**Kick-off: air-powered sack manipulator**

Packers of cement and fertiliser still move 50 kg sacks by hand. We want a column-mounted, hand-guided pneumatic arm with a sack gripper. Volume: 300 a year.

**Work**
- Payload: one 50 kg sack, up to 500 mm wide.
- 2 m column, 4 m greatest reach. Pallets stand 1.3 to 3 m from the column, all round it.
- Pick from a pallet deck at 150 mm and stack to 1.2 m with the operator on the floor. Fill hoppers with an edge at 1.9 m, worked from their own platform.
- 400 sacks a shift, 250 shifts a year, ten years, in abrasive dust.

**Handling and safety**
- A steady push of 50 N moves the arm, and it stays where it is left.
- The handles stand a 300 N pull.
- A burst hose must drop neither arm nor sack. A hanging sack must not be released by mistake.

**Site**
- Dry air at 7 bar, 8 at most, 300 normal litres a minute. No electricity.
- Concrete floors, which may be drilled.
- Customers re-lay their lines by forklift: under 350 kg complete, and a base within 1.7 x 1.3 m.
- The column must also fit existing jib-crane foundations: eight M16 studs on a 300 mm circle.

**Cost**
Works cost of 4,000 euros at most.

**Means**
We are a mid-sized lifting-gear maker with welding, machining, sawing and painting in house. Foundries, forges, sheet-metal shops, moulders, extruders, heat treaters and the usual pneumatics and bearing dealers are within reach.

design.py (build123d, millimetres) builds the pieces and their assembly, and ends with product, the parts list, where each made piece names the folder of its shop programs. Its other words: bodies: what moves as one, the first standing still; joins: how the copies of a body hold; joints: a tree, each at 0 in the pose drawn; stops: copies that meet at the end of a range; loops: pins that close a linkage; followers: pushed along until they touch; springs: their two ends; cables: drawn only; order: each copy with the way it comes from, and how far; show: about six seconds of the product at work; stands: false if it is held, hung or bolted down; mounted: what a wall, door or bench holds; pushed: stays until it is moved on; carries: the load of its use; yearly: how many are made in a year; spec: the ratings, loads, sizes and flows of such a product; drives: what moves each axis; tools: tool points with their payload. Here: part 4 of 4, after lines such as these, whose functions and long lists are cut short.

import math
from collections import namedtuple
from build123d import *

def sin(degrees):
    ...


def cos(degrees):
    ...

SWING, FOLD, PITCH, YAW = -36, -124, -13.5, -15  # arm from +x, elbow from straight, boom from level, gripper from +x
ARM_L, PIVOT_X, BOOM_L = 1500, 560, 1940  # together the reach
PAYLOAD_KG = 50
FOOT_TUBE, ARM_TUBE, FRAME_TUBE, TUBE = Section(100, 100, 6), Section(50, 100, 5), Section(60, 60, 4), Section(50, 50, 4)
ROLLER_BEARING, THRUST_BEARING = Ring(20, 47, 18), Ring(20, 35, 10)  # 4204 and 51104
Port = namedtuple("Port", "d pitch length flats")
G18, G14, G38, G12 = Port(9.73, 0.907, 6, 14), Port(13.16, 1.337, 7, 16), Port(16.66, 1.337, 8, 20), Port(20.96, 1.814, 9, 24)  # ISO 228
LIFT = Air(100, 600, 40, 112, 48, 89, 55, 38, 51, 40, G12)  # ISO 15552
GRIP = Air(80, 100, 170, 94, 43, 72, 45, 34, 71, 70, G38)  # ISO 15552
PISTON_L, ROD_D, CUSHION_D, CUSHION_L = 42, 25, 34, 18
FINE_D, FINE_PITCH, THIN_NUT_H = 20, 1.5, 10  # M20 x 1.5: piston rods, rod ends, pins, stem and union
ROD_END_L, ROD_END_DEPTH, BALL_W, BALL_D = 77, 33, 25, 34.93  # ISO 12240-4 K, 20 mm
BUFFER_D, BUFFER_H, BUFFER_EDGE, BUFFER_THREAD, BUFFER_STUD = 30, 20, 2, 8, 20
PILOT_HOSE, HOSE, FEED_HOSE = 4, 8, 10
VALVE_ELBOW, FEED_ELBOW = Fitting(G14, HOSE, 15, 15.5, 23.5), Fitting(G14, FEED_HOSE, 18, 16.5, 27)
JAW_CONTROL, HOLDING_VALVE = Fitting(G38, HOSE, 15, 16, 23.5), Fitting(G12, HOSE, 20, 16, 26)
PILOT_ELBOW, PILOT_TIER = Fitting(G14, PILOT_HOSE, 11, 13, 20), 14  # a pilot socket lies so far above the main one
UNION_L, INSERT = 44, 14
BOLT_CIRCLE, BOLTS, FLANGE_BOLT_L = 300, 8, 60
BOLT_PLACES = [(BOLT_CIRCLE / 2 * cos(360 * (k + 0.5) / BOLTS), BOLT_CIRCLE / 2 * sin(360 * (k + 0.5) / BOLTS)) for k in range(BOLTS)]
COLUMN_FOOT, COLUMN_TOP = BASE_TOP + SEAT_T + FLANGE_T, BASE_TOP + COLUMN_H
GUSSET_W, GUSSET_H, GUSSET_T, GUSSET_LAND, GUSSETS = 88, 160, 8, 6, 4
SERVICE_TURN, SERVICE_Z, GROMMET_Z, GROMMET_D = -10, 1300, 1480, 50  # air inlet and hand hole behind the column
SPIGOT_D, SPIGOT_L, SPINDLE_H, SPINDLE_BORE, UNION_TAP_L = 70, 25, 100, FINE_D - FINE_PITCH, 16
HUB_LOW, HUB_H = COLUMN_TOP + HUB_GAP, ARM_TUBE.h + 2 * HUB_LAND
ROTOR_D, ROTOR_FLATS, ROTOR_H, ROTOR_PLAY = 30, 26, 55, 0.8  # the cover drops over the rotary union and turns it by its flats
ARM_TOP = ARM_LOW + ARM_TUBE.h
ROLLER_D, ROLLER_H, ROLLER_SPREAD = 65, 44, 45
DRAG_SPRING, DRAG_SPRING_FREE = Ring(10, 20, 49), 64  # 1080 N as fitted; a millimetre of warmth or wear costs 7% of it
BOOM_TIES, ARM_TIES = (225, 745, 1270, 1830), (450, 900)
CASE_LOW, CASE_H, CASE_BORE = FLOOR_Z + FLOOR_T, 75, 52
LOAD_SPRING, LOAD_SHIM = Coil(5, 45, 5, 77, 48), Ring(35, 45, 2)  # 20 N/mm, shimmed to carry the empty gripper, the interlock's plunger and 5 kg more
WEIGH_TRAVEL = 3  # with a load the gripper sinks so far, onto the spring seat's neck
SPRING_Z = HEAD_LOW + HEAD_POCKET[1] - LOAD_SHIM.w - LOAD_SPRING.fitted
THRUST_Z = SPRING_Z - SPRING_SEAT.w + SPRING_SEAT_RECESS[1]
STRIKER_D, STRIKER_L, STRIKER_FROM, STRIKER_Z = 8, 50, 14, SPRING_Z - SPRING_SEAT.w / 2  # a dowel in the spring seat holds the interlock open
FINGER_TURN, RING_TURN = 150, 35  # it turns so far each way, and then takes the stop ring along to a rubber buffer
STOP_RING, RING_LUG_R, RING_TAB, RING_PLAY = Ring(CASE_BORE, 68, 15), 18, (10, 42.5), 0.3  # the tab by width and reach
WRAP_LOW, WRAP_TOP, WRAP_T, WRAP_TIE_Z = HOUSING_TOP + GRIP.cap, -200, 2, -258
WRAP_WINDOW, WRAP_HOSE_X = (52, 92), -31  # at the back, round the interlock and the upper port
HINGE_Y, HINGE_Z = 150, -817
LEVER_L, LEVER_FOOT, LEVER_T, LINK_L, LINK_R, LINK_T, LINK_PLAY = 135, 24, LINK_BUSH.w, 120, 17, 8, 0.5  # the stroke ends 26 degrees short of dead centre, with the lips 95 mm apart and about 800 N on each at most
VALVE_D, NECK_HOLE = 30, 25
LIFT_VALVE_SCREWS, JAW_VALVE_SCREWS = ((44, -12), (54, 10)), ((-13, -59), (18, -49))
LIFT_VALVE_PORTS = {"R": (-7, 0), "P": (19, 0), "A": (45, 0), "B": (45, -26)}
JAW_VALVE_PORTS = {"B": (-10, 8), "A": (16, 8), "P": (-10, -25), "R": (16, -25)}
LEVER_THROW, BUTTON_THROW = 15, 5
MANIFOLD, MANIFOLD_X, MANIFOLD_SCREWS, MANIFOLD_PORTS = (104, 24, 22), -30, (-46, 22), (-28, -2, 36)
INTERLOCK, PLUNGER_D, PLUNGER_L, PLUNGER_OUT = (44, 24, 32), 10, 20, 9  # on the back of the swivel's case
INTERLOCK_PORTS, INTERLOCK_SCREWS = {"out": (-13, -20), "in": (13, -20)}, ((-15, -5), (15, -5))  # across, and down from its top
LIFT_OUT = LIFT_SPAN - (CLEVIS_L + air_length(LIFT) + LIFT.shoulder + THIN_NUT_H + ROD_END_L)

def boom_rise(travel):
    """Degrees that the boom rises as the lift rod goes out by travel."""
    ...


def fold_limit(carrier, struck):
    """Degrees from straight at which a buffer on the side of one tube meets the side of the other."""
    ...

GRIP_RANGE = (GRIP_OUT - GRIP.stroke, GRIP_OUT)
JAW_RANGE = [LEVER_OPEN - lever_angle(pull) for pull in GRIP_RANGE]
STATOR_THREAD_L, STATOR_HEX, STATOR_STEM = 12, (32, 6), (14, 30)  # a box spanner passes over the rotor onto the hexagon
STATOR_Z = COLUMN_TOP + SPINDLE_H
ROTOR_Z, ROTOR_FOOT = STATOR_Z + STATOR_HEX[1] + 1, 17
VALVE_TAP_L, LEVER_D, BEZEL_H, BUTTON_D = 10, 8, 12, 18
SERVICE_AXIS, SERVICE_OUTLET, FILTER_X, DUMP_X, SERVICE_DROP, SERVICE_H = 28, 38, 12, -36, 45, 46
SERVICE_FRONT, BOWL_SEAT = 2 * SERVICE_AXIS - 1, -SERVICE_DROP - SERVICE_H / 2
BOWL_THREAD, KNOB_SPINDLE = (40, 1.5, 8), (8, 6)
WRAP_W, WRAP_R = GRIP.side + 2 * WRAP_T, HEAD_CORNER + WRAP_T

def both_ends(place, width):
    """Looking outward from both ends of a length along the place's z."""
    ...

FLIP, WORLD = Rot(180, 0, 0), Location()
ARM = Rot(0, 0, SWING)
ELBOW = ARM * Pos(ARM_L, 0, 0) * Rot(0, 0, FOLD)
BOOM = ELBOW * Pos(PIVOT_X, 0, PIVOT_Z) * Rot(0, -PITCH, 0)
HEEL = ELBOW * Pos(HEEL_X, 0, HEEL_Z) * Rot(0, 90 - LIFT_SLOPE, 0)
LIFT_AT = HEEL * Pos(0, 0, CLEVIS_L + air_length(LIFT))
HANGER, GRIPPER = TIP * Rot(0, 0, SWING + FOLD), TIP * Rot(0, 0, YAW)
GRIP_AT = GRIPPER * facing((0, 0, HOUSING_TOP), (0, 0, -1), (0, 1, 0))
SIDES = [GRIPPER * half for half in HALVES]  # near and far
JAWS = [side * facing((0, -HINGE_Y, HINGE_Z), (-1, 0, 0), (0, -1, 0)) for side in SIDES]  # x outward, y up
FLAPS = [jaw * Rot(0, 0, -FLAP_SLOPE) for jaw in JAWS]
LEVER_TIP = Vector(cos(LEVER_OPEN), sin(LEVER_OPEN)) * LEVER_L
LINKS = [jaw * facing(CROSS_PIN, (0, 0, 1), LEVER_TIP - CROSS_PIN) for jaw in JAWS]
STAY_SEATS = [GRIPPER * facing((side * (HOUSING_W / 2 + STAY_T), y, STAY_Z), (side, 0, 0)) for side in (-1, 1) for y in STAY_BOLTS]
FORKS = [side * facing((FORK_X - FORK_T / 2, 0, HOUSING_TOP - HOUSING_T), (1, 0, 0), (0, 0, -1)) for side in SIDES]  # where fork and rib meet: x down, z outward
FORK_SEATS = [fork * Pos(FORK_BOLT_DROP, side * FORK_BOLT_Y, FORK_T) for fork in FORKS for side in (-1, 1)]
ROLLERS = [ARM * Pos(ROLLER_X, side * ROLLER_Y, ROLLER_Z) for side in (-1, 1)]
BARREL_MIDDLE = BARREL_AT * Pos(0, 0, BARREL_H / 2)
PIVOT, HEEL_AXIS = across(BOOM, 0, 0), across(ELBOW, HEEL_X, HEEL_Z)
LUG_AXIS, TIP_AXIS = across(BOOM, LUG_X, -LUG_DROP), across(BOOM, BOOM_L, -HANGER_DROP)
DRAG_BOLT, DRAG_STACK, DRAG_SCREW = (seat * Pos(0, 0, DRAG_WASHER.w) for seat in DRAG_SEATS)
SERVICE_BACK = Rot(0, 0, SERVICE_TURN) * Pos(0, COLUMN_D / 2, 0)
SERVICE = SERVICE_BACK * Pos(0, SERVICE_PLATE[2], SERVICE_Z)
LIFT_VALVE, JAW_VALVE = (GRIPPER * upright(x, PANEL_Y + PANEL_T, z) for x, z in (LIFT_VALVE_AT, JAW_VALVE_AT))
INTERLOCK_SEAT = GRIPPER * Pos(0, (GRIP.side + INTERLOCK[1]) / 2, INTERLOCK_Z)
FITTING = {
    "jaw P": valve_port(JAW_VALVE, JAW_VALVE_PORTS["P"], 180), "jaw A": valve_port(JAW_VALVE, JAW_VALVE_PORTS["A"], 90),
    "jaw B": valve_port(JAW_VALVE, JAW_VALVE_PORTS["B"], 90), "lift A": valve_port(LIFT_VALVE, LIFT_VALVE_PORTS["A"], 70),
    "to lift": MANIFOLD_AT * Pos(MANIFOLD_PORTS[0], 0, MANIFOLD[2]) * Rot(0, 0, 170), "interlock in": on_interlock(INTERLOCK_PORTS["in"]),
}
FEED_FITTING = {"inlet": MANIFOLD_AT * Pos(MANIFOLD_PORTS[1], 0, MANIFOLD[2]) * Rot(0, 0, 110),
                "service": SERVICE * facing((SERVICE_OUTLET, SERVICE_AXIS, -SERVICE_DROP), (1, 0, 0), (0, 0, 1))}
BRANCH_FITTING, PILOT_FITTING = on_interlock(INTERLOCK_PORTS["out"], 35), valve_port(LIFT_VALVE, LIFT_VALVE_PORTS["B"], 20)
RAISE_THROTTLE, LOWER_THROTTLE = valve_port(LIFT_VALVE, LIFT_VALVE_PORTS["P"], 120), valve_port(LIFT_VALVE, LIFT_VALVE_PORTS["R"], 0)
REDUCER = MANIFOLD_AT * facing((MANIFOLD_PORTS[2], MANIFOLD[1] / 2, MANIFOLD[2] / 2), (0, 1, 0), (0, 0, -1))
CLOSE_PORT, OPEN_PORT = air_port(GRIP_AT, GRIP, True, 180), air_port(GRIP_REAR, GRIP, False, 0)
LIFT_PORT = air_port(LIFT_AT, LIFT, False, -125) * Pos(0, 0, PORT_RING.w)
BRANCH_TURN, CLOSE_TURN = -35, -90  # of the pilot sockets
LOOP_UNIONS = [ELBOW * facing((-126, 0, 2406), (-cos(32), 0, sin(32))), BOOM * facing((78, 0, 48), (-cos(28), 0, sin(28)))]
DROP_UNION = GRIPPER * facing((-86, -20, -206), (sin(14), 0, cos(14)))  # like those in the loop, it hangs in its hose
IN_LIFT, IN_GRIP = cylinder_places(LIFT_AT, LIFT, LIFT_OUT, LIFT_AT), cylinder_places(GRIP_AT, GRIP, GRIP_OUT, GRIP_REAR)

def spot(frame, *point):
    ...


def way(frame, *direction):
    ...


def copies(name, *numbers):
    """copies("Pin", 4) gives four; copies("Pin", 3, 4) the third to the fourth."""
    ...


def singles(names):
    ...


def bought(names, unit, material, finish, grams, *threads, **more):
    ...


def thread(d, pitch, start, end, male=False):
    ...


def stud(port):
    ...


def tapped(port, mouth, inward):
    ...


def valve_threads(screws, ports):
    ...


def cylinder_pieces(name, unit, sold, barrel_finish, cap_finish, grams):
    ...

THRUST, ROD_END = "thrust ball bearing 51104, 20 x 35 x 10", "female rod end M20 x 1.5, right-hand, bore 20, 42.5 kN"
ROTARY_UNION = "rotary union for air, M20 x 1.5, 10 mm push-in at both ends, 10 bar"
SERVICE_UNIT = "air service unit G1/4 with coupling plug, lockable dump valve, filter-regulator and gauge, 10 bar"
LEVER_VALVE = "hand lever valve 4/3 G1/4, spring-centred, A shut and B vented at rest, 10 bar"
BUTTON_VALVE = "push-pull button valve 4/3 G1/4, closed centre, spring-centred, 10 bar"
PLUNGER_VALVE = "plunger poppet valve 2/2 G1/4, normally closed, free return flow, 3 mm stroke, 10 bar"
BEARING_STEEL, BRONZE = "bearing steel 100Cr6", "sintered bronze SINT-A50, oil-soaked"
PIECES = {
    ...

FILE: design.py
    **bought("Eye washer", "hardened thick washer DIN 6340 21 x 50 x 6", "steel", "blackened steel", 76),
    **bought("Drag spring", f"die spring ISO 10243, heavy load, for a 20 mm hole, {DRAG_SPRING_FREE} mm free, 72 N/mm", "spring steel", "blackened spring steel", 60),
    **bought("Drag washer", "thick washer DIN 7349 8.4 x 21 x 4", "steel", "zinc steel", 9), **bought("Fork washer", "large washer ISO7093 M10, 30 x 2.5", "mild steel", "zinc steel", 12),
    **bought("Load shim", "shim ring DIN 988 35 x 45 x 2", "steel", "bright steel", 10), **bought("Port ring", "sealing ring DIN 7603 A 21 x 26 x 1.5", "aluminium", "aluminium", 0.7),
    **bought("Pivot bush", "sintered bronze bush 25 x 32 x 25", BRONZE, "bronze", 52),
    **bought("Swivel bush", "flanged sintered bush 20 x 26 x 16, flange 32 x 3", BRONZE, "bronze", 28),
    **bought("Heel bush, Jaw bush", "flanged sintered bush 20 x 26 x 20, flange 32 x 3", BRONZE, "bronze", 34),
    **bought("Link bush", "wrapped composite bush 16 x 18 x 10", "mild steel strip with sintered bronze and PTFE lining", "tin-plated steel", 4),
    **bought("Shim", "shim ring DIN 988 20 x 28 x 2", "steel", "bright steel", 5), **bought("Pivot shim", "bronze thrust washer 25 x 40 x 1", "phosphor bronze", "bronze", 7),
    **bought("Eye circlip, Heel circlip, Shaft circlip", "shaft circlip DIN 471 20 x 1.2, groove 19 x 1.3", "spring steel", "blackened spring steel", 1.3, flexible=True),
    **bought("Link circlip", "shaft circlip DIN 471 16 x 1, groove 15.2 x 1.1", "spring steel", "blackened spring steel", 0.8, flexible=True),
    **bought("Rod end", ROD_END, "zinc steel", "zinc steel", 286, thread(FINE_D, FINE_PITCH, (0, 0, -ROD_END_L), (0, 0, ROD_END_DEPTH - ROD_END_L))),
    **bought("Rod end ball", ROD_END, "bearing steel", "chrome", 94),
    **bought("Grease nipple", "grease nipple M6, DIN 71412 A, straight", "zinc steel", "zinc steel", 3, thread(6, 1, (0, 0, -5.5), (0, 0, 0), male=True)),
    **bought("Buffer", "rubber buffer 30 x 20 with one steel stud M8 x 20", "rubber", "black rubber", 33, thread(BUFFER_THREAD, 1.25, (0, 0, 0), (0, 0, -BUFFER_STUD), male=True)),
    **cylinder_pieces("Lift cylinder", LIFT, "ISO air cylinder 100 x 600 with stop tube, cushioned, 5498 N at 7 bar", "#7d8686 anodised aluminium", "black paint", (3600, 1050, 1050, 320, 3050, 650)),
    **cylinder_pieces("Grip cylinder", GRIP, "ISO air cylinder 80 x 100 with stop tube, longer rod and long thread, cushioned, 3016 N at 6 bar", "anodised aluminium", "aluminium", (1320, 950, 650, 175, 1810, 400)),
    **bought("Rear clevis", "rear clevis ISO 15552 MP2 for a 100 mm cylinder", "aluminium", "black paint", 600),
    **bought("Rotary union stator", ROTARY_UNION, "brass", "nickel", 80, thread(FINE_D, FINE_PITCH, (0, 0, 0), (0, 0, -STATOR_THREAD_L), male=True)),
    **bought("Rotary union rotor", ROTARY_UNION, "aluminium", "black paint", 45),
    **bought("Service unit body", SERVICE_UNIT, "aluminium", "#b9bcc0 paint", 620, tapped(G14, (SERVICE_OUTLET, SERVICE_AXIS, -SERVICE_DROP), (-1, 0, 0)),
             tapped(G18, (FILTER_X, SERVICE_FRONT, -SERVICE_DROP), (0, -1, 0)), tapped(Port(*BOWL_THREAD, None), (FILTER_X, SERVICE_AXIS, BOWL_SEAT), (0, 0, 1))),
    **bought("Service unit bowl", SERVICE_UNIT, "PC", "clear", 45, thread(*BOWL_THREAD[:2], (0, 0, 0), (0, 0, BOWL_THREAD[2]), male=True)),
    **bought("Service unit gauge", SERVICE_UNIT, "steel", "black paint", 50, stud(G18)),
    **bought("Service unit knob", SERVICE_UNIT, "PA6", "#c0281e plastic", 12),
    **bought("Lift valve", LEVER_VALVE, "aluminium", "anodised aluminium", 220, *valve_threads(LIFT_VALVE_SCREWS, LIFT_VALVE_PORTS)),
    **bought("Lift valve lever", LEVER_VALVE, "steel", "black plastic", 28),
    **bought("Jaw valve", BUTTON_VALVE, "aluminium", "anodised aluminium", 290, *valve_threads(JAW_VALVE_SCREWS, JAW_VALVE_PORTS), thread(NECK_HOLE - 1, 1, (0, 0, 0), (0, 0, BEZEL_H), male=True)),
    **bought("Jaw valve button", BUTTON_VALVE, "acetal (POM)", "black plastic", 15),
    **bought("Button bezel", "panel ring M24 x 1 for a valve's button", "zinc", "dark grey paint", 40, thread(NECK_HOLE - 1, 1, (0, 0, 0), (0, 0, 8))),
    **bought("Manifold", "air manifold G1/4, one inlet with non-return valve, two outlets, 10 bar", "aluminium", "#a3202a anodised aluminium", 130,
             *(tapped(G14, (x, 0, MANIFOLD[2]), (0, 0, -1)) for x in MANIFOLD_PORTS[:2]), tapped(G14, (MANIFOLD_PORTS[2], MANIFOLD[1] / 2, MANIFOLD[2] / 2), (0, -1, 0))),
    **bought("Valve elbow", "push-in elbow G1/4, 8 mm tube, swivelling, 10 bar", "brass", "black plastic", 22, stud(G14)),
    **bought("Feed elbow", "push-in elbow G1/4, 10 mm tube, swivelling, 10 bar", "brass", "black plastic", 28, stud(G14)),
    **bought("Branch elbow", "double push-in elbow G1/4, 8 and 4 mm tube, swivelling, 10 bar", "brass", "black plastic", 30, stud(G14)),
    **bought("Pilot elbow", "push-in elbow G1/4 for 4 mm pilot tube, 10 bar", "brass", "black plastic", 16, stud(G14)),
    **bought("Interlock valve", PLUNGER_VALVE, "aluminium", "anodised aluminium", 90, *(tapped(G14, (x, INTERLOCK[1] / 2, z), (0, -1, 0)) for x, z in INTERLOCK_PORTS.values())),
    **bought("Interlock plunger", PLUNGER_VALVE, "stainless steel", "stainless steel", 12),
    **bought("Pressure reducer", "pressure regulator elbow G1/4, 8 mm tube, set to 4.5 bar, 10 bar", "brass", "black plastic", 40, stud(G14)),
    **bought("Jaw flow control", "one-way flow control elbow G3/8, 8 mm tube, 10 bar", "brass", "black plastic", 45, stud(G38)),
    **bought("Jaw holding valve", "pilot-operated check valve with flow control G3/8, 8 mm tube, 4 mm pilot, 10 bar", "brass", "black plastic", 90, stud(G38)),
    **bought("Flow control", "one-way flow control elbow G1/4, meter-in, 8 mm tube, 10 bar", "brass", "black plastic", 32, stud(G14)),
    **bought("Lowering throttle", "flat sintered bronze silencer G1/4 with throttle screw", "sintered bronze", "bronze", 16, stud(G14)),
    **bought("Lift holding valve", "pilot-operated check valve with bleed button G1/2, 8 mm tube, 4 mm pilot, 10 bar", "brass", "dark grey plastic", 130, stud(G12)),
    **bought("Cylinder silencer", "flat sintered bronze silencer G1/2 with throttle screw", "sintered bronze", "copper", 32, stud(G12)),
    **bought("Valve silencer", "flat sintered bronze silencer G1/4", "sintered bronze", "bronze", 10, stud(G14)),
    **bought("Reducing connector", "push-in hose connector, 10 to 8 mm tube, 10 bar", "PBT", "black plastic", 10),
    **bought("Hose connector", "push-in hose connector, 8 mm tube, 10 bar", "PBT", "black plastic", 8),
    **bought("Grommet", "rubber grommet for a 50 mm hole, 50 x 12, 5 mm panel", "rubber", "black rubber", 22, flexible=True),
    **bought("Arm tie, Wrap tie", "cable tie 4.8 x 500, nylon, 220 N", "pa66", "black plastic", 3, flexible=True),
    **bought("Boom tie", "cable tie 4.8 x 300, nylon, 220 N", "pa66", "black plastic", 2, flexible=True),
    **bought("Cylinder wrap", "polyethylene foam wrap, 2 mm", "foam", "#f0eef2 plastic", 10),
}


def cylinder_case(name):
    return singles(f"{name} barrel, {name} front cap, {name} rear cap, {name} rod seal") + copies(f"{name} tie rod", 4) + copies(f"{name} cushion screw", 2)


def cylinder_ram(name):
    return singles(f"{name} rod, {name} piston, {name} guide ring") + copies(f"{name} piston seal", 2)


def nth_pair(name, k):
    return copies(name, 2 * k - 1, 2 * k)


SIDE_NAMES = {1: "near", 2: "far"}
CROSSHEAD_BUSHES, LEVER_BUSHES = nth_pair("Link bush", 1) + nth_pair("Link bush", 3), {k: nth_pair("Link bush", 2 * k) for k in SIDE_NAMES}
BODIES = {
    "column": [],
    "arm": singles("Hub, Hub plug, Hub cover, Swing seal, Rotary union rotor, Arm tube, Under rail, Brace, Drop post, Drop post cap, Yoke, Lower yoke, Barrel, Stop boss, Buffer") + ["Grease nipple-2"]
    + [c for name in ("Swing bearing cup", "Hub circlip", "Clamp bush", "Roller eccentric", "Roller bolt", "Roller nut", "Shim", "Spacer ring", "Elbow bearing cup", "Elbow seal", "Arm tie") for c in copies(name, 2)]
    + copies("Cover screw", 4) + copies("Roller bearing inner ring", 4),
    **{f"roller {k}": [f"Roller-{k}", *nth_pair("Roller bearing outer ring", k)] for k in (1, 2)},
    "elbow frame": singles("Elbow pin, Elbow socket, Socket screw, Upper member, Post, Tie, Frame cap, Heel sleeve, Earth screw, Elbow spacer, Eye washer, Pivot pin, Pin washer, Grease nipple, Reducing connector")
    + singles("Strut, Strut eye, Strut sleeve, Strut bolt, Strut washer, Strut nut, Drag collar, Drag bolt, Drag spring, Drag nut, Drag anchor, Drag anchor screw") + copies("Drag washer", 4)
    + [c for name in ("Elbow bearing cone", "Cheek", "Heel lug", "Heel bush", "Pin nut", "Pivot shim") for c in copies(name, 2)] + ["Stop boss-2", "Buffer-2"],
    "boom": singles("Boom, Boom sleeve, Hose guide, Rod pin, Hanger pin") + [c for name in ("Pivot bush", "Rod lug", "Eye circlip", "Rod end ball") for c in copies(name, 2)]
    + copies("Shim", 3, 4) + copies("Spacer ring", 3, 4) + copies("Boom tie", len(BOOM_TIES)) + ["Reducing connector-2"],
    "lift cylinder": cylinder_case("Lift cylinder") + singles("Rear clevis, Heel pin, Lift holding valve, Port ring, Cylinder silencer") + copies("Clevis screw", 4) + copies("Heel circlip", 2),
    "lift rod": cylinder_ram("Lift cylinder") + singles("Rod end, Jam nut"),
    "hanger": singles("Stem, Stop finger, Lock pin, Thrust bearing shaft washer") + ["Rod end-2", "Jam nut-2"] + copies("Stem nut", 2),
    "spring seat": singles("Spring seat, Striker, Thrust bearing housing washer"),
    "gripper": cylinder_case("Grip cylinder")
    + singles("Swivel head, Swivel bush, Swivel case, Swivel floor, Load spring, Load shim, Cylinder wrap, Wrap tie, Housing, Valve panel, Handle loop, Handle bar")
    + singles("Lift valve, Jaw valve, Button bezel, Manifold, Interlock valve, Feed elbow, Branch elbow, Pilot elbow, Hose connector") + copies("Valve elbow", len(FITTING))
    + singles("Pressure reducer, Flow control, Lowering throttle, Jaw flow control, Jaw holding valve, Valve silencer")
    + [c for name in ("Head screw", "Housing screw", "Blanking screw", "Handle bolt", "Handle nut", "Hinge spacer", "Shaft circlip", "Valve screw", "Fork bolt", "Fork washer", "Fork nut") for c in copies(name, 4)]
    + [c for name in ("Apron", "Housing rib", "Guide fork", "Handle stay", "Handle cap", "Hinge shaft", "Manifold screw", "Manifold nut", "Interlock screw", "Swivel buffer") for c in copies(name, 2)],
    "thrust cage": ["Thrust bearing balls-1"],
    "stop ring": ["Stop ring-1"],
    "interlock plunger": ["Interlock plunger-1"],
    "crosshead": cylinder_ram("Grip cylinder") + singles("Crosshead, Slide bar, Crosshead nut") + CROSSHEAD_BUSHES,
    **{f"{side} jaw": [f"{name}-{k}" for name in ("Jaw hub", "Jaw", "Stop lever", "Stop bolt", "Stop bush", "Stop nut")]
       + nth_pair("Jaw rib", k) + nth_pair("Drive lever", k) + nth_pair("Jaw bush", k) + LEVER_BUSHES[k] for k, side in SIDE_NAMES.items()},
    **{f"{side} links": nth_pair("Link", k) + nth_pair("Link pin", k) + nth_pair("Link circlip", k) for k, side in SIDE_NAMES.items()},
    "lift lever": ["Lift valve lever-1"],
    "jaw button": ["Jaw valve button-1"],
}


def joined(how, piece, others):
    return [[piece if "-" in piece else f"{piece}-1", other, how] for other in (singles(others) if isinstance(others, str) else others)]


def matched(how, firsts, seconds):
    return [[a, b, how] for a, b in zip(firsts, seconds)]

JOINS = [  # welds are MIG: fillets, and butt seams at mitres, caps and flush faces; screws in tapped holes take threadlocker, pipe threads sealant
    *joined("weld", "End rail-1", copies("Foot", 2) + copies("Side rail", 2) + copies("Runner", 2) + ["Corner boss-1"]),
    *joined("weld", "End rail-2", copies("Foot", 3, 4) + copies("Side rail", 2) + copies("Runner", 2)),
    *matched("weld", 2 * copies("Side rail", 2), copies("Foot", 4)), *matched("weld", 2 * copies("Side rail", 2), copies("Cross member", 4)),
    *matched("weld", 2 * copies("Runner", 2), copies("Cross member", 4)), *joined("weld", "Seat", copies("Diaphragm", 2)),
    *matched("weld", 2 * copies("Runner", 2), sorted(2 * copies("Diaphragm", 2))),
    *joined("weld", "Column", singles("Flange, Column head, Service plate") + copies("Gusset", GUSSETS)), *joined("weld", "Flange", copies("Gusset", GUSSETS)),
    *joined("weld", "Column head", "Track ring, Column cap"), *joined("weld", "Column cap", "Spindle"), *joined("press", "Column head", "Track band"),
    *joined("weld", "Arm tube", "Hub, Barrel, Under rail, Drop post, Stop boss"), *joined("weld", "Under rail", "Barrel, Brace"),
    *joined("weld", "Drop post", "Brace, Drop post cap, Yoke, Lower yoke"),
    *joined("weld", "Upper member", "Elbow socket, Post, Tie"), *joined("weld", "Elbow socket", "Tie"),
    *joined("weld", "Post", singles("Tie, Frame cap") + copies("Cheek", 2) + copies("Heel lug", 2) + ["Stop boss-2"]),
    *joined("weld", "Heel sleeve", copies("Heel lug", 2)),
    *joined("weld", "Strut", "Strut eye, Strut sleeve"), *joined("weld", "Boom", singles("Boom sleeve, Hose guide") + copies("Rod lug", 2)),
    *joined("weld", "Housing", ["Valve panel-1", *copies("Apron", 2), *copies("Housing rib", 2)]), *matched("weld", 2 * copies("Apron", 2), sorted(2 * copies("Housing rib", 2))),
    *joined("weld", "Handle loop", ["Handle bar-1", *copies("Handle stay", 2), *copies("Handle cap", 2)]),
    *[join for k in (1, 2) for join in (*joined("weld", f"Jaw hub-{k}", [f"Jaw-{k}", *nth_pair("Jaw rib", k), *nth_pair("Drive lever", k)]),
                                        *joined("weld", f"Jaw-{k}", [f"Stop lever-{k}", *nth_pair("Jaw rib", k)]),
                                        *joined("press", f"Jaw hub-{k}", nth_pair("Jaw bush", k)), *joined("press", f"Roller-{k}", nth_pair("Roller bearing outer ring", k)))],
    *matched("press", copies("Link pin", 4), ["Link-2", "Link-2", "Link-4", "Link-4"]), *joined("press", "Crosshead", CROSSHEAD_BUSHES),
    *matched("press", LEVER_BUSHES[1] + LEVER_BUSHES[2], ["Drive lever-2", "Drive lever-1", "Drive lever-4", "Drive lever-3"]),
    *matched("press", singles("Pivot pin, Rod pin, Hanger pin"), ["Cheek-2", "Rod lug-2", "Boom-1"]),
    *joined("press", "Hub", ["Swing seal-1", *copies("Swing bearing cup", 2)]), *matched("snap", copies("Hub circlip", 2), 2 * ["Hub-1"]),
    *joined("press", "Barrel", copies("Elbow bearing cup", 2) + copies("Elbow seal", 2)),
    *joined("press", "Boom sleeve", copies("Pivot bush", 2)), *joined("press", "Heel sleeve", copies("Heel bush", 2)), *joined("press", "Swivel head", "Swivel bush"),
    *joined("press", "Stem", "Stop finger, Lock pin"), *joined("press", "Spring seat", "Striker"), *joined("glue", "Swivel case", copies("Swivel buffer", 2)),
    *matched("snap", copies("Eye circlip", 2), singles("Rod pin, Hanger pin")),
    *matched("snap", copies("Heel circlip", 2), 2 * ["Heel pin-1"]), *matched("snap", copies("Shaft circlip", 4), sorted(2 * copies("Hinge shaft", 2))),
    *matched("snap", copies("Link circlip", 4), copies("Link pin", 4)), ["Grommet-1", "Column-1", "snap"],
    *matched("tie", copies("Arm tie", 2), 2 * ["Arm tube-1"]), *[[tie, "Boom-1", "tie"] for tie in copies("Boom tie", len(BOOM_TIES))],
    ["Wrap tie-1", "Cylinder wrap-1", "tie"],
    ["Service unit knob-1", "Service unit body-1", "press"],
]


def joint(name, kind, on, moves, frame, axis=(0, 0, 1), span=None, **more):
    return {"name": name, "type": kind, "on": on, "moves": moves, "at": spot(frame), "axis": way(frame, *axis), **({"range": [round(v, 2) for v in span]} if span else {}), **more}


LIFT_RANGE = (-LIFT_OUT, LIFT.stroke - LIFT_OUT)
ELBOW_RANGE = (round(-fold_limit(FRAME_TUBE, ARM_TUBE) - FOLD, 2), round(fold_limit(ARM_TUBE, FRAME_TUBE) - FOLD, 2))
SWIVEL_TURN = FINGER_TURN + RING_TURN
HANGER_RANGE = {"turn": [-53, 45], "tilt": [-13, 13], "lean": [-13, 13]}  # about its pin, and what the ball allows across it
JOINTS = [
    joint("swing", "hinge", "column", "arm", Pos(0, 0, HUB_LOW + HUB_H / 2)),
    *[joint(f"roller {k}", "hinge", "arm", f"roller {k}", place * Pos(0, 0, ROLLER_H / 2)) for k, place in enumerate(ROLLERS, 1)],
    joint("elbow", "hinge", "arm", "elbow frame", BARREL_MIDDLE, span=ELBOW_RANGE, holds_by=["Drag collar-1", "Barrel-1"]),
    joint("boom", "hinge", "elbow frame", "boom", PIVOT, (0, 0, -1), [boom_rise(travel) for travel in LIFT_RANGE]),
    joint("heel", "hinge", "elbow frame", "lift cylinder", HEEL_AXIS, (0, 0, -1)),
    joint("lift", "slide", "lift cylinder", "lift rod", LIFT_AT, span=LIFT_RANGE),
    joint("hanger", "ball", "boom", "hanger", TIP_AXIS, (0, 0, -1), range=HANGER_RANGE, holds_by="load"),  # it hangs plumb by its own weight; the ends of its turn only cover the boom's range
    joint("swivel", "hinge", "hanger", "spring seat", GRIPPER * Pos(0, 0, THRUST_Z), span=(-SWIVEL_TURN, SWIVEL_TURN)),
    joint("thrust cage", "hinge", "spring seat", "thrust cage", GRIPPER * Pos(0, 0, THRUST_Z - THRUST_BEARING.w / 2)),  # the balls roll round between their washers
    joint("weigh", "slide", "spring seat", "gripper", GRIPPER * Pos(0, 0, STRIKER_Z), (0, 0, -1), (0, WEIGH_TRAVEL)),
    joint("interlock", "slide", "gripper", "interlock plunger", INTERLOCK_SEAT, span=(0, WEIGH_TRAVEL)),  # the valve's own spring pushes it out
    joint("stop ring", "hinge", "gripper", "stop ring", GRIPPER * Pos(0, 0, CASE_LOW + STOP_RING.w / 2), span=(-RING_TURN, RING_TURN)),
    joint("grip", "slide", "gripper", "crosshead", GRIP_AT, (0, 0, -1), GRIP_RANGE),
    *[joint(f"{side} jaw", "hinge", "gripper", f"{side} jaw", JAWS[k - 1], (0, 0, -1), JAW_RANGE) for k, side in SIDE_NAMES.items()],
    *[joint(f"{side} links", "hinge", "crosshead", f"{side} links", LINKS[k - 1]) for k, side in SIDE_NAMES.items()],
    joint("lift lever", "hinge", "gripper", "lift lever", LIFT_VALVE, (-1, 0, 0), (-LEVER_THROW, LEVER_THROW), holds_by="hand"),  # the valve's own spring centres it
    joint("jaw button", "slide", "gripper", "jaw button", JAW_VALVE, (0, 0, -1), (-BUTTON_THROW, BUTTON_THROW), holds_by="hand"),  # the valve's own spring centres it
]


def hose(d, colour, *legs):
    return {"d": d, "finish": colour, "through": [point for leg in legs for point in leg]}


def along(body, frame, *points):
    """Each point is (x, y, z, and the way that the hose runs there)."""
    return [[body, spot(frame, *p[:3]), way(frame, *p[3:])] for p in points]


def out_of(body, elbow, fitting=VALVE_ELBOW):
    return along(body, elbow, (fitting.reach - 4, 0, fitting.rise, 1, 0, 0))


def into(body, elbow, fitting=VALVE_ELBOW):
    return along(body, elbow, (fitting.reach - 4, 0, fitting.rise, -1, 0, 0))


def at_pilot(body, elbow, fitting, turn, heading):
    """In the pilot socket of a piloted elbow; heading: 1 leaves it, -1 enters it."""
    return along(body, elbow * Rot(0, 0, turn), (PILOT_ELBOW.reach - 4, 0, fitting.rise + PILOT_TIER, heading, 0, 0))


def at_union(body, union, end, heading):
    return along(body, union, (0, 0, end * (UNION_L / 2 - 4), 0, 0, heading))


# Air, the only supply: 7 bar, 240 normal litres a minute while it lifts, from the works' line into the service unit's coupling.
#   feed, 10 mm: service unit > inside the column > rotary union > arm > 8 mm loop over the elbow > boom > manifold with non-return valve
#   lift, 8 mm: manifold > flow control > lever valve, port A > back along the boom > holding valve > rear port; the front port breathes through a silencer
#   jaws, 8 mm: manifold > reducer, 4.5 bar > button valve; port A > jaw holding valve > lower port (close); port B > interlock > flow control > upper port (open)
#   pilots, 4 mm: lever valve, port B > lift holding valve; interlock's outlet > jaw holding valve
# The flow control meters raising, and the throttle in the lever valve's exhaust lowering. The cylinder stands at 2.3 to 3.0 bar empty and 4.2 to 5.5 bar with a sack.
# The interlock weighs the gripper where it hangs, at any height of the boom, and takes no signal from the lift's air. Empty, the load spring holds it against the striker, open.
# With over 9 kg in the jaws it has sunk away from the striker and is shut, as it is if spring or striker breaks: the jaws open only once the sack is set down and the boom relieved.
# It has no vent, so shutting moves nothing; the upper chamber empties back through it only while the button is pushed.
# Each holding valve lets air out only while its pilot is fed, so a burst hose drops neither boom nor sack. Lever and button act only while they are held.
# The dump valve vents the feed. The bleed button on the lift holding valve, 2.1 m above the floor, lets the boom down and empties its cylinder.
ORANGE, BLUE = "#ee6a3c plastic", "#2b8ad8 plastic"
ON_ARM, ON_BOOM, PILOT_ON_BOOM = ARM_TOP + FEED_HOSE / 2 + 0.2, TUBE.h / 2 + FEED_HOSE / 2 + 0.2, TUBE.h / 2 + PILOT_HOSE / 2 + 0.7
ON_WRAP = WRAP_W / 2 + FEED_HOSE / 2 + 0.3
CABLES = [
    hose(FEED_HOSE, ORANGE, out_of("column", FEED_FITTING["service"], FEED_ELBOW),
         along("column", SERVICE_BACK, (26, 58, GROMMET_Z - 60, -0.4, 0.2, 1), (0, 8, GROMMET_Z, 0, -1, 0), (0, -16, GROMMET_Z, 0, -1, 0)),
         along("column", WORLD, (0, 0, GROMMET_Z + 80, 0, 0, 1), (0, 0, COLUMN_TOP - SPIGOT_L - 20, 0, 0, 1), (0, 0, STATOR_Z - 8, 0, 0, 1))),
    hose(FEED_HOSE, ORANGE,
         along("arm", ARM, (0, 0, ROTOR_Z + ROTOR_H - 4, 0, 0, 1), (6, 0, 2430, 0, 0, 1), (-68, 8, 2508, -1, 0.1, 0), (-142, 24, 2415, 0, 0.15, -1), (-40, 30, 2332, 1, 0, -0.05),
               (110, 22, 2323, 1, -0.15, -0.04), *[(x, 0, ON_ARM, 1, 0, 0) for x in ARM_TIES], (1130, 38, ON_ARM + 2, 1, 0.2, -0.02), (1290, 60, 2298, 1, 0.12, -0.04), (1420, 75, 2300, 1, 0.15, 0.1)),
         along("elbow frame", ELBOW, (-90, -30, 2340, -0.2, 0.7, 0.8)), at_union("elbow frame", LOOP_UNIONS[0], -1, 1)),
    hose(HOSE, BLUE, at_union("elbow frame", LOOP_UNIONS[0], 1, 1),
         along("elbow frame", ELBOW, (-277, 0, 2570, 0, 0, 1), (-121, 0, 2755, 1, 0, 0.42), (150, 0, 2798, 1, 0, 0), (428, 0, 2741, 1, 0, -0.33)), at_union("boom", LOOP_UNIONS[1], 1, -1)),
    hose(FEED_HOSE, ORANGE, at_union("boom", LOOP_UNIONS[1], -1, -1),
         along("boom", BOOM, (135, 2, ON_BOOM, 1, 0.05, 0), *[(x, 5.5, ON_BOOM, 1, 0, 0) for x in BOOM_TIES[:-1]], (BOOM_TIES[-1], -5, ON_BOOM, 1, -0.3, 0), (1874, -27, 39, 1, -0.5, 0.45),
               (1920, -44, 100, 0.4, -0.1, 1), (1925, -46, 185, -0.3, 0, 1), (1845, -52, 228, -1, 0, -0.2), (1800, -56, 160, 0.2, 0, -1), (1880, -60, 78, 1, 0, -0.4), (1962, -18, 52, 0.6, 1, -0.1), (1992, 25, 45, 1, 0.8, -0.3), (2052, 30, -25, 0.15, -0.25, -1)),
         along("gripper", GRIPPER, (-60, 48, -128, 0.6, 0.3, -1), (WRAP_HOSE_X, ON_WRAP, WRAP_TIE_Z, 0, 0, -1), (-64, 46, -400, -0.3, -0.8, -1), (-62, -75, -468, 0.25, -1, -0.1)), into("gripper", FEED_FITTING["inlet"], FEED_ELBOW)),
    hose(HOSE, BLUE, out_of("gripper", FITTING["to lift"]), along("gripper", GRIPPER, (-111, -145, -504, 0, 0.25, -1)), into("gripper", RAISE_THROTTLE)),
    hose(HOSE, BLUE, out_of("gripper", REDUCER), into("gripper", FITTING["jaw P"])),
    hose(HOSE, BLUE, out_of("gripper", FITTING["lift A"]), along("gripper", GRIPPER, (-16, -118, -482, 0, 0.4, 1), (-82, -55, -330, -0.2, 0.3, 1)), at_union("gripper", DROP_UNION, -1, 1)),
    hose(HOSE, BLUE, at_union("gripper", DROP_UNION, 1, 1), along("gripper", GRIPPER, (-35, -42, -112, 1, -0.2, 0.7), (18, -46, -58, 0, 0, 1)),
         along("boom", BOOM, (1952, 40, 20, 0, -0.25, 1), (1932, 0, 52, -0.5, -1, 0.1), (1860, -26, 70, -1, 0, 0.12), (1580, -10, 96, -1, 0, 0), *[(x, -5, ON_BOOM, -1, 0, 0) for x in BOOM_TIES[2:0:-1]],
               (600, 4, 46, -1, 0.15, 0.03), (420, 34, 38, -1, 0.2, -0.08), (200, 66, -28, -1, 0.06, -0.6)),
         along("elbow frame", ELBOW, (566, 71, 2340, -0.05, 0, -1)), into("lift cylinder", LIFT_PORT, HOLDING_VALVE)),
    hose(HOSE, ORANGE, out_of("gripper", FITTING["jaw A"]), along("gripper", GRIPPER, (84, -72, -470, -0.2, 1, 0)), into("gripper", CLOSE_PORT, JAW_CONTROL)),
    hose(HOSE, ORANGE, out_of("gripper", FITTING["jaw B"]),
         along("gripper", GRIPPER, (90, -106, -503, 0.8, 1, 0), (120, -66, -556, 0, 0.4, -1), (108, 10, -608, -0.35, 1, 0), (52, 76, -540, -0.6, 0.3, 1), (16, 85, -400, -0.05, 0, 1)), into("gripper", FITTING["interlock in"])),
    hose(HOSE, ORANGE, out_of("gripper", BRANCH_FITTING), along("gripper", GRIPPER, (-52, 90, -318, 0, 0, -1), (-27, 77, -350, 1, -0.5, 0), (0, 63, -318, 0, 0, 1)), into("gripper", OPEN_PORT, JAW_CONTROL)),
    hose(PILOT_HOSE, BLUE, out_of("gripper", PILOT_FITTING, PILOT_ELBOW),
         along("gripper", GRIPPER, (-8, -138, -555, 0, 0.1, 1), (-10, -113, -482, 0, 0.4, 1), (-76, -50, -330, -0.2, 0.3, 1), (-85, -8, -206, sin(14), 0, cos(14)), (-35, -35, -112, 1, -0.2, 0.7), (18, -39, -58, 0, 0, 1)),
         along("boom", BOOM, (1945, 43, 22, 0, -0.25, 1), (1928, 3, 58, -0.5, -1, 0.2), (1860, -29, 77, -1, 0, 0.12), (1580, -17, 98, -1, 0, 0), *[(x, -11.5, PILOT_ON_BOOM, -1, 0, 0) for x in BOOM_TIES[2:0:-1]],
               (600, -4, 47, -1, 0.15, 0.03), (420, 32, 46, -1, 0.2, -0.08), (198, 72, -25, -1, 0.06, -0.6)),
         along("elbow frame", ELBOW, (566, 78, 2340, -0.05, 0, -1)), at_pilot("lift cylinder", LIFT_PORT, HOLDING_VALVE, 0, -1)),
    hose(PILOT_HOSE, ORANGE, at_pilot("gripper", BRANCH_FITTING, VALVE_ELBOW, BRANCH_TURN, 1), along("gripper", GRIPPER, (4, 88, -420, 0.12, -0.08, -1), (44, 78, -575, 0.5, -0.3, -1)),
         at_pilot("gripper", CLOSE_PORT, JAW_CONTROL, CLOSE_TURN, -1)),
]


def put(what, frame=WORLD, direction=(0, 0, 1), travel=150):
    return {"put": singles(what) if isinstance(what, str) and what[0] != "@" and "-" not in what else [what] if isinstance(what, str) else what, "from": way(frame, *direction), "travel": travel}


def lead(copy, frame, *moves):
    """Comes in by several straight moves, listed from its place outward."""
    return {"put": [copy], "path": [[round(b - a, 3) for a, b in zip(spot(frame), spot(frame, *move))] for move in moves]}


def group(name, first, *steps):
    return {"group": name, "steps": [{"put": singles(first) if isinstance(first, str) and "-" not in first else [first] if isinstance(first, str) else first}, *steps]}


def each(name, places, direction=(0, 0, 1), travel=60, first=1):
    return [put(f"{name}-{k}", place, direction, travel) for k, place in enumerate(places, first)]


def ball_bearing(k):
    return [f"Roller bearing {ring} ring-{k}" for ring in ("outer", "inner")]


BELOW, AHEAD, BEHIND, LEFT, RIGHT = (0, 0, -1), (1, 0, 0), (-1, 0, 0), (0, 1, 0), (0, -1, 0)
ORDER = [
    {"put": copies("Foot", 4)}, put(copies("End rail", 2)), put(copies("Side rail", 2)),
    group("spine", "Runner", put(copies("Diaphragm", 2), direction=AHEAD), put("Runner-2", direction=AHEAD)), put("@spine"), put(copies("Cross member", 4)), put("Seat, Corner boss"),
    group("cap", "Column cap", put("Spindle")), group("column head", "Column head", put("Track ring", direction=BELOW), put("@cap")),
    group("column", "Flange", put("Column"), put(copies("Gusset", GUSSETS), travel=1800), put("@column head"), put("Service plate", SERVICE, LEFT), put("Track band", travel=460)),
    put("@column"), put(copies("Flange bolt", BOLTS), travel=70),
    *[lead(f"Flange {name}-{k}", WORLD, (0, 0, -40), (-x / 2, 0, 0), (0, 0, -70)) for name in ("washer", "nut") for k, (x, _) in enumerate(BOLT_PLACES, 1)],
    *[group(f"roller {k}", f"Roller-{k}", put(ball_bearing(2 * k - 1), direction=BELOW, travel=30), put(f"Spacer ring-{k}", travel=40), put(ball_bearing(2 * k), travel=30),
            put(f"Roller eccentric-{k}", direction=BELOW, travel=60), put(f"Shim-{k}", travel=20)) for k in (1, 2)],
    group("arm", "Arm tube", put("Hub", ARM, BEHIND), put("Barrel", ARM, AHEAD), put("Under rail, Drop post", direction=BELOW), put("Brace", ARM, LEFT), put("Stop boss", ARM, LEFT),
          put("Yoke, Lower yoke", ARM, BEHIND), put("Drop post cap", direction=BELOW),
          put("@roller 1", ARM, RIGHT), put("@roller 2", ARM, LEFT), put(copies("Clamp bush", 2), direction=BELOW, travel=30), put(copies("Roller bolt", 2), travel=110), put(copies("Roller nut", 2), direction=BELOW, travel=30),
          put("Buffer", ARM, LEFT, 30), put("Hub circlip-1", direction=BELOW, travel=50), put("Hub circlip-2", travel=70),
          put("Swing bearing cup, Swing bearing cone", direction=BELOW, travel=60), put("Swing seal", direction=BELOW, travel=30),
          put(["Elbow bearing cup-2", "Elbow bearing cone-2"], direction=BELOW, travel=50), put("Elbow seal-2", direction=BELOW, travel=30),
          put("Elbow bearing cup, Elbow bearing cone", travel=50), put("Elbow seal", travel=30), put("Grease nipple-2", ARM, RIGHT, 20)),
    put("@arm", travel=500), put("Swing sleeve", travel=80), put(["Swing bearing cup-2", "Swing bearing cone-2"], travel=70), put("Locknut", travel=40), put("Locknut screw", ARM, LEFT, 60), put("Hub plug", ARM, LEFT, 20),
    put("Rotary union stator, Rotary union rotor", travel=60), put("Hub cover", travel=60), put(copies("Cover screw", 4), travel=30),
    group("drag", "Drag collar", put("Drag washer-1", DRAG_BOLT, travel=30), put("Drag bolt", DRAG_BOLT, travel=150),
          *[put(copy, DRAG_STACK, travel=100) for copy in ("Drag washer-2", "Drag spring-1", "Drag washer-4", "Drag nut-1")], put("Drag anchor", travel=30)),
    put("@drag", travel=40), put("Elbow pin", travel=380),
    group("elbow frame", "Upper member", put("Elbow socket", ELBOW, BEHIND), put("Post", ELBOW, AHEAD), put("Tie", ELBOW, LEFT), put("Frame cap"),
          put("Cheek-1", ELBOW, RIGHT), put("Cheek-2", ELBOW, LEFT), put(copies("Heel lug", 2), ELBOW, AHEAD), put("Heel sleeve", ELBOW, LEFT),
          *each("Heel bush", both_ends(HEEL_AXIS, 0)), put("Earth screw", ELBOW, LEFT), put("Stop boss-2", ELBOW, RIGHT), put("Buffer-2", ELBOW, RIGHT, 30)),
    put("@elbow frame", travel=420), put("Socket screw", ELBOW, RIGHT, 20), put("Drag washer-3", direction=BELOW, travel=20), put("Drag anchor screw", direction=BELOW, travel=40),
    put("Elbow spacer", direction=BELOW, travel=200), group("strut", "Strut", put("Strut eye", ELBOW, BEHIND), put("Strut sleeve", ELBOW, LEFT)),
    put("@strut", direction=BELOW), put("Strut bolt", ELBOW, LEFT, 100), put("Strut washer", ELBOW, RIGHT, 40), put("Strut nut", ELBOW, RIGHT, 40),
    put("Eye washer", direction=BELOW, travel=60), put("Pin nut", direction=BELOW, travel=60),
    group("boom", "Boom", put("Boom sleeve", BOOM, LEFT), put(copies("Rod lug", 2), BOOM, BELOW), put("Hose guide", BOOM), *each("Pivot bush", both_ends(PIVOT, 0))),
    put("@boom", BOOM, AHEAD), put(copies("Pivot shim", 2), travel=80), put("Pivot pin", BOOM, LEFT), put("Pin washer", BOOM, RIGHT, 50), put("Pin nut-2", BOOM, RIGHT, 50), put("Grease nipple", BOOM, LEFT, 20),
    group("lift cylinder", cylinder_case("Lift cylinder") + cylinder_ram("Lift cylinder"), put("Rear clevis", HEEL, BELOW, 40), put(copies("Clevis screw", 4), HEEL, BELOW, 70),
          put("Jam nut", HEEL, travel=60), put("Rod end, Rod end ball", HEEL, travel=60), put("Port ring", HEEL, LEFT, 20), put("Lift holding valve, Cylinder silencer", HEEL, LEFT, 30)),
    put("@lift cylinder", HEEL, AHEAD, 200), put("Heel pin", ELBOW, LEFT), put("Heel circlip-1", ELBOW, LEFT, 20), put("Heel circlip-2", ELBOW, RIGHT, 20),
    put(copies("Shim", 3, 4), direction=BELOW, travel=60), put("Rod pin", BOOM, LEFT, 80), put("Eye circlip", BOOM, RIGHT, 20),
    *[group(f"{side} jaw", f"Jaw hub-{k}", put(f"Jaw-{k}", FLAPS[k - 1], AHEAD), put(nth_pair("Jaw rib", k), FLAPS[k - 1], (-0.1, -1, 0), 60), put(f"Stop lever-{k}", FLAPS[k - 1], LEFT),
            put(nth_pair("Drive lever", k), JAWS[k - 1], tuple(LEVER_TIP)), *each("Jaw bush", both_ends(JAWS[k - 1], 0), first=2 * k - 1),
            *each("Link bush", both_ends(JAWS[k - 1], 0), travel=20, first=4 * k - 1)) for k, side in SIDE_NAMES.items()],
    *[group(f"{side} link", f"Link-{2 * k}", put(nth_pair("Link pin", k), JAWS[k - 1], travel=70)) for k, side in SIDE_NAMES.items()],
    group("crosshead", "Crosshead", *[step for k in SIDE_NAMES for step in each("Link bush", both_ends(JAWS[k - 1], 0), travel=20, first=4 * k - 3)]),
    group("handle", "Handle loop", put("Handle bar", GRIPPER, RIGHT), put(copies("Handle stay", 2), GRIPPER, LEFT), put(copies("Handle cap", 2), direction=BELOW, travel=30)),
    group("stem", "Stem", put("Stop finger", GRIPPER, BEHIND, 50)),
    group("case", "Swivel case", put(copies("Swivel buffer", 2), direction=BELOW, travel=30)),
    group("swivel", "Swivel head", put("Swivel bush", travel=30), *[put(name, direction=BELOW, travel=90) for name in ("Load shim", "Load spring", "Spring seat")],
          put("Thrust bearing housing washer, Thrust bearing balls, Thrust bearing shaft washer", direction=BELOW, travel=40), put("@stem", direction=BELOW, travel=200),
          put("Stem nut-1", travel=100), put("Stem nut-2", travel=100), put("Jam nut-2", travel=60), put(["Rod end-2", "Rod end ball-2"], travel=60), put("Lock pin", HANGER, AHEAD, 40),
          put("@case", direction=BELOW, travel=90), put("Striker", GRIPPER, LEFT, 50), put("Stop ring", direction=BELOW, travel=30)),
    group("gripper", "Housing", put(copies("Housing rib", 2), direction=BELOW, travel=250), *each("Apron", SIDES, RIGHT), put("Valve panel"), put(copies("Blanking screw", 4), travel=20),
          put(cylinder_case("Grip cylinder") + cylinder_ram("Grip cylinder"), travel=260), put(copies("Housing screw", 4), direction=BELOW, travel=40),
          put("@crosshead", direction=BELOW, travel=80), put("Slide bar", direction=BELOW, travel=60), put("Crosshead nut", direction=BELOW, travel=60),
          *[lead(f"Guide fork-{k}", fork, (0, 0, 30), (260, 0, 0)) for k, fork in enumerate(FORKS, 1)],
          *[lead(f"Fork {name}-{k}", seat, (0, 0, out), (200, 0, 0)) for name, out in (("washer", 40), ("bolt", 40), ("nut", -20)) for k, seat in enumerate(FORK_SEATS, 1)],
          *[step for k, side in SIDE_NAMES.items() for jaw in [JAWS[k - 1]] for step in (
              put(f"@{side} jaw", jaw, (0.5, -1, 0), 300), put(nth_pair("Hinge spacer", k), direction=BELOW, travel=60),
              put(f"Hinge shaft-{k}", jaw, travel=450), put(f"Shaft circlip-{2 * k - 1}", jaw, travel=20), put(f"Shaft circlip-{2 * k}", jaw, BELOW, 20),
              lead(f"@{side} link", jaw, (0, 0, 44), (20, 0, 0), (0, -200, 0)), lead(f"Link-{2 * k - 1}", jaw, (0, 0, -20), (20, 0, 0), (0, -200, 0)), put(nth_pair("Link circlip", k), jaw, BELOW, 20),
              put(f"Stop bush-{k}", jaw, AHEAD, 40), put(f"Stop bolt-{k}", jaw, travel=60), put(f"Stop nut-{k}", jaw, BELOW, 30))],
          put("Manifold"), put(copies("Manifold screw", 2), travel=45), put(copies("Manifold nut", 2), direction=BELOW, travel=20),
          put("Lift valve, Lift valve lever", GRIPPER, LEFT, 75), put("Jaw valve, Jaw valve button", GRIPPER, LEFT, 60), put(copies("Valve screw", 4) + ["Button bezel-1"], GRIPPER, RIGHT, 50),
          put("Flow control, Lowering throttle, Valve silencer, Pressure reducer, Pilot elbow", GRIPPER, LEFT, 20), put("Feed elbow", travel=20),
          put("Swivel floor", travel=20), put("@swivel"), put(copies("Head screw", 4), travel=130),
          put("Interlock valve, Interlock plunger", GRIPPER, LEFT, 40), put(copies("Interlock screw", 2), GRIPPER, LEFT, 45), *each("Valve elbow", FITTING.values(), travel=20), put("Branch elbow", GRIPPER, LEFT, 20),
          put("Jaw holding valve", GRIPPER, AHEAD, 20), put("Jaw flow control", GRIPPER, LEFT, 20),
          put("@handle", GRIPPER, RIGHT), *each("Handle bolt", STAY_SEATS),
          *[lead(f"Handle nut-{k}", GRIPPER, (side * 25, 0, 0), (0, 90, 0), (0, 0, -200)) for k, side in enumerate((1, 1, -1, -1), 1)]),
    put("@gripper", direction=BELOW), put(copies("Spacer ring", 3, 4), BOOM, AHEAD, 60), put("Hanger pin", BOOM, LEFT, 80), put("Eye circlip-2", BOOM, RIGHT, 20),
    put("Service unit body, Service unit bowl, Service unit gauge, Service unit knob", SERVICE, LEFT), put(copies("Service screw", 2) + ["Grommet-1"], SERVICE, LEFT, 30), put("Feed elbow-2", SERVICE, AHEAD, 20),
    put(copies("Reducing connector", 2)), put("Hose connector", GRIPPER, BEHIND),
    {"put": ["Cylinder wrap-1"], "in_place": "wound"}, {"put": ["Wrap tie-1", *copies("Arm tie", 2), *copies("Boom tie", len(BOOM_TIES))], "in_place": "tied"},
]


def lifted(travel):
    """The lift rod out by travel, with the gripper hanging plumb."""
    return {"lift": travel, "hanger.turn": round(-boom_rise(travel), 2)}


def piston_stops(name, cylinder, drawn_in, run_out):
    return [{"joint": name, "at": round(at, 2), "between": singles(f"{cylinder} piston, {cylinder} {end} cap")} for at, end in ((drawn_in, "rear"), (run_out, "front"))]


def mouth(elbow, fitting):
    return spot(elbow, fitting.reach - 2, 0, fitting.rise)


def air(inlet, outlet):
    return {"of": "air", "bar": SUPPLY_BAR, "in": inlet, "out": outlet, "bore": 4}


SUPPLY_BAR, HIGHEST_BAR, GRIP_BAR = 7, 8, 4.5
LIFT_AREA, GRIP_AREA = math.pi * LIFT.bore**2 / 4, math.pi * (GRIP.bore**2 - ROD_D**2) / 4
LIFT_FORCE, GRIP_FORCE, PAYLOAD_N = round(LIFT_AREA * SUPPLY_BAR / 10), round(GRIP_AREA * GRIP_BAR / 10), round(PAYLOAD_KG * 9.81)
GRIPPER_KG, BOOM_KG = 52, 12.5
LIFT_MOMENT = round(9.81 * (PAYLOAD_KG + GRIPPER_KG + BOOM_KG / 2) * BOOM_L)  # with the boom level; at the top of its stroke the cylinder gives 78% of its force
ON_PALLET = -255  # of the lift rod
LIP_DROP = 370  # below the hinge; each lip pushes under the sack with half its weight
product = {
    "name": "Column-mounted pneumatic sack manipulator",
    "yearly": 300,
    "pieces": PIECES,
    "bodies": BODIES,
    "joins": JOINS,
    "joints": JOINTS,
    "stops": [{"joint": "elbow", "at": ELBOW_RANGE[0], "between": ["Buffer-2", "Arm tube-1"]}, {"joint": "elbow", "at": ELBOW_RANGE[1], "between": ["Buffer-1", "Post-1"]},
              *piston_stops("lift", "Lift cylinder", *LIFT_RANGE), *piston_stops("grip", "Grip cylinder", *GRIP_RANGE[::-1]),
              *[{"joint": "swivel", "at": side * SWIVEL_TURN, "between": ["Stop ring-1", f"Swivel buffer-{k}"]} for k, side in enumerate((-1, 1), 1)],
              {"joint": "weigh", "at": 0, "between": singles("Swivel bush, Stem nut")}, {"joint": "weigh", "at": WEIGH_TRAVEL, "between": singles("Swivel head, Spring seat")}],
    "followers": [{"joint": "stop ring", "between": singles("Stop ring, Stop finger"), "pushed": True}, {"joint": "interlock", "between": singles("Interlock plunger, Striker"), "toward": 1}],
    "springs": [{"copy": "Load spring-1", "from": ["spring seat", spot(GRIPPER, 0, 0, SPRING_Z)], "to": ["gripper", spot(GRIPPER, 0, 0, SPRING_Z + LOAD_SPRING.fitted)]}],
    "loops": [{"between": ["lift rod", "boom"], "at": spot(LUG_AXIS), "axis": way(LUG_AXIS, 0, 0, 1)},
              *[{"between": [f"{side} links", f"{side} jaw"], "at": spot(LINKS[k - 1], LINK_L, 0, 0), "axis": way(LINKS[k - 1], 0, 0, 1)} for k, side in SIDE_NAMES.items()]],
    "drives": [{"joint": "lift", "by": ["Lift cylinder barrel-1", "Lift cylinder rod-1"], "rated": LIFT_FORCE, "peak": round(LIFT_AREA * HIGHEST_BAR / 10), "speed": 80},
               {"joint": "grip", "by": ["Grip cylinder barrel-1", "Grip cylinder rod-1"], "rated": GRIP_FORCE, "peak": GRIP_FORCE, "speed": 100}],
    "tools": [{"on": "Housing-1", "at": spot(GRIPPER, 0, 0, HINGE_Z - 260), "payload_kg": PAYLOAD_KG}],
    "cables": CABLES,
    "order": ORDER,
    "show": [{"move": {"grip": GRIP_RANGE[0], "jaw button": -BUTTON_THROW}, "seconds": 0.3},
             {"move": {**lifted(ON_PALLET), "lift lever": -LEVER_THROW, "jaw button": 0}, "seconds": 1.2},
             {"move": {"grip": GRIP_RANGE[1], "jaw button": BUTTON_THROW, "lift lever": 0}, "seconds": 0.8},
             {"move": {**lifted(80), "weigh": WEIGH_TRAVEL, "lift lever": LEVER_THROW, "jaw button": 0}, "seconds": 1.4},
             {"move": {"swing": 30, "elbow": 85, "swivel": -90, "lift lever": 0}, "seconds": 1.8},
             {"move": {**lifted(ON_PALLET), "weigh": 0, "lift lever": -LEVER_THROW}, "seconds": 1.3},
             {"move": {"grip": GRIP_RANGE[0], "jaw button": -BUTTON_THROW, "lift lever": 0}, "seconds": 0.7}],
    "carries": [{"on": copies("Jaw", 2), "newtons": PAYLOAD_N}],
    "stands": False,
    "mounted": copies("Foot", 4),  # by one M16 anchor each, or it tips with a sack at full reach; the anchors belong to the floor
    "spec": {"grams": 250000,
             "mates": [["Flange-1", f"PCD {BOLT_CIRCLE}"]],
             "work": [{"drive": "lift", "by": "fluid", "out": "boom", "travel": 65, "newtons": LIFT_MOMENT, "rated": LIFT_FORCE},
                      {"drive": "grip", "by": "fluid", "out": "near jaw", "travel": 37, "newtons": PAYLOAD_N * LIP_DROP, "rated": GRIP_FORCE}],  # the torque of both jaws together
             "flows": [air(spot(SERVICE, DUMP_X, SERVICE_AXIS, -SERVICE_DROP - 60), mouth(FEED_FITTING["service"], FEED_ELBOW)),
                       air([0, 0, STATOR_Z - 4], [0, 0, ROTOR_Z + ROTOR_H - 10]),
                       air(mouth(LIFT_PORT, HOLDING_VALVE), spot(IN_LIFT["piston"], 0, 0, -2 * CUSHION_L))]},
}
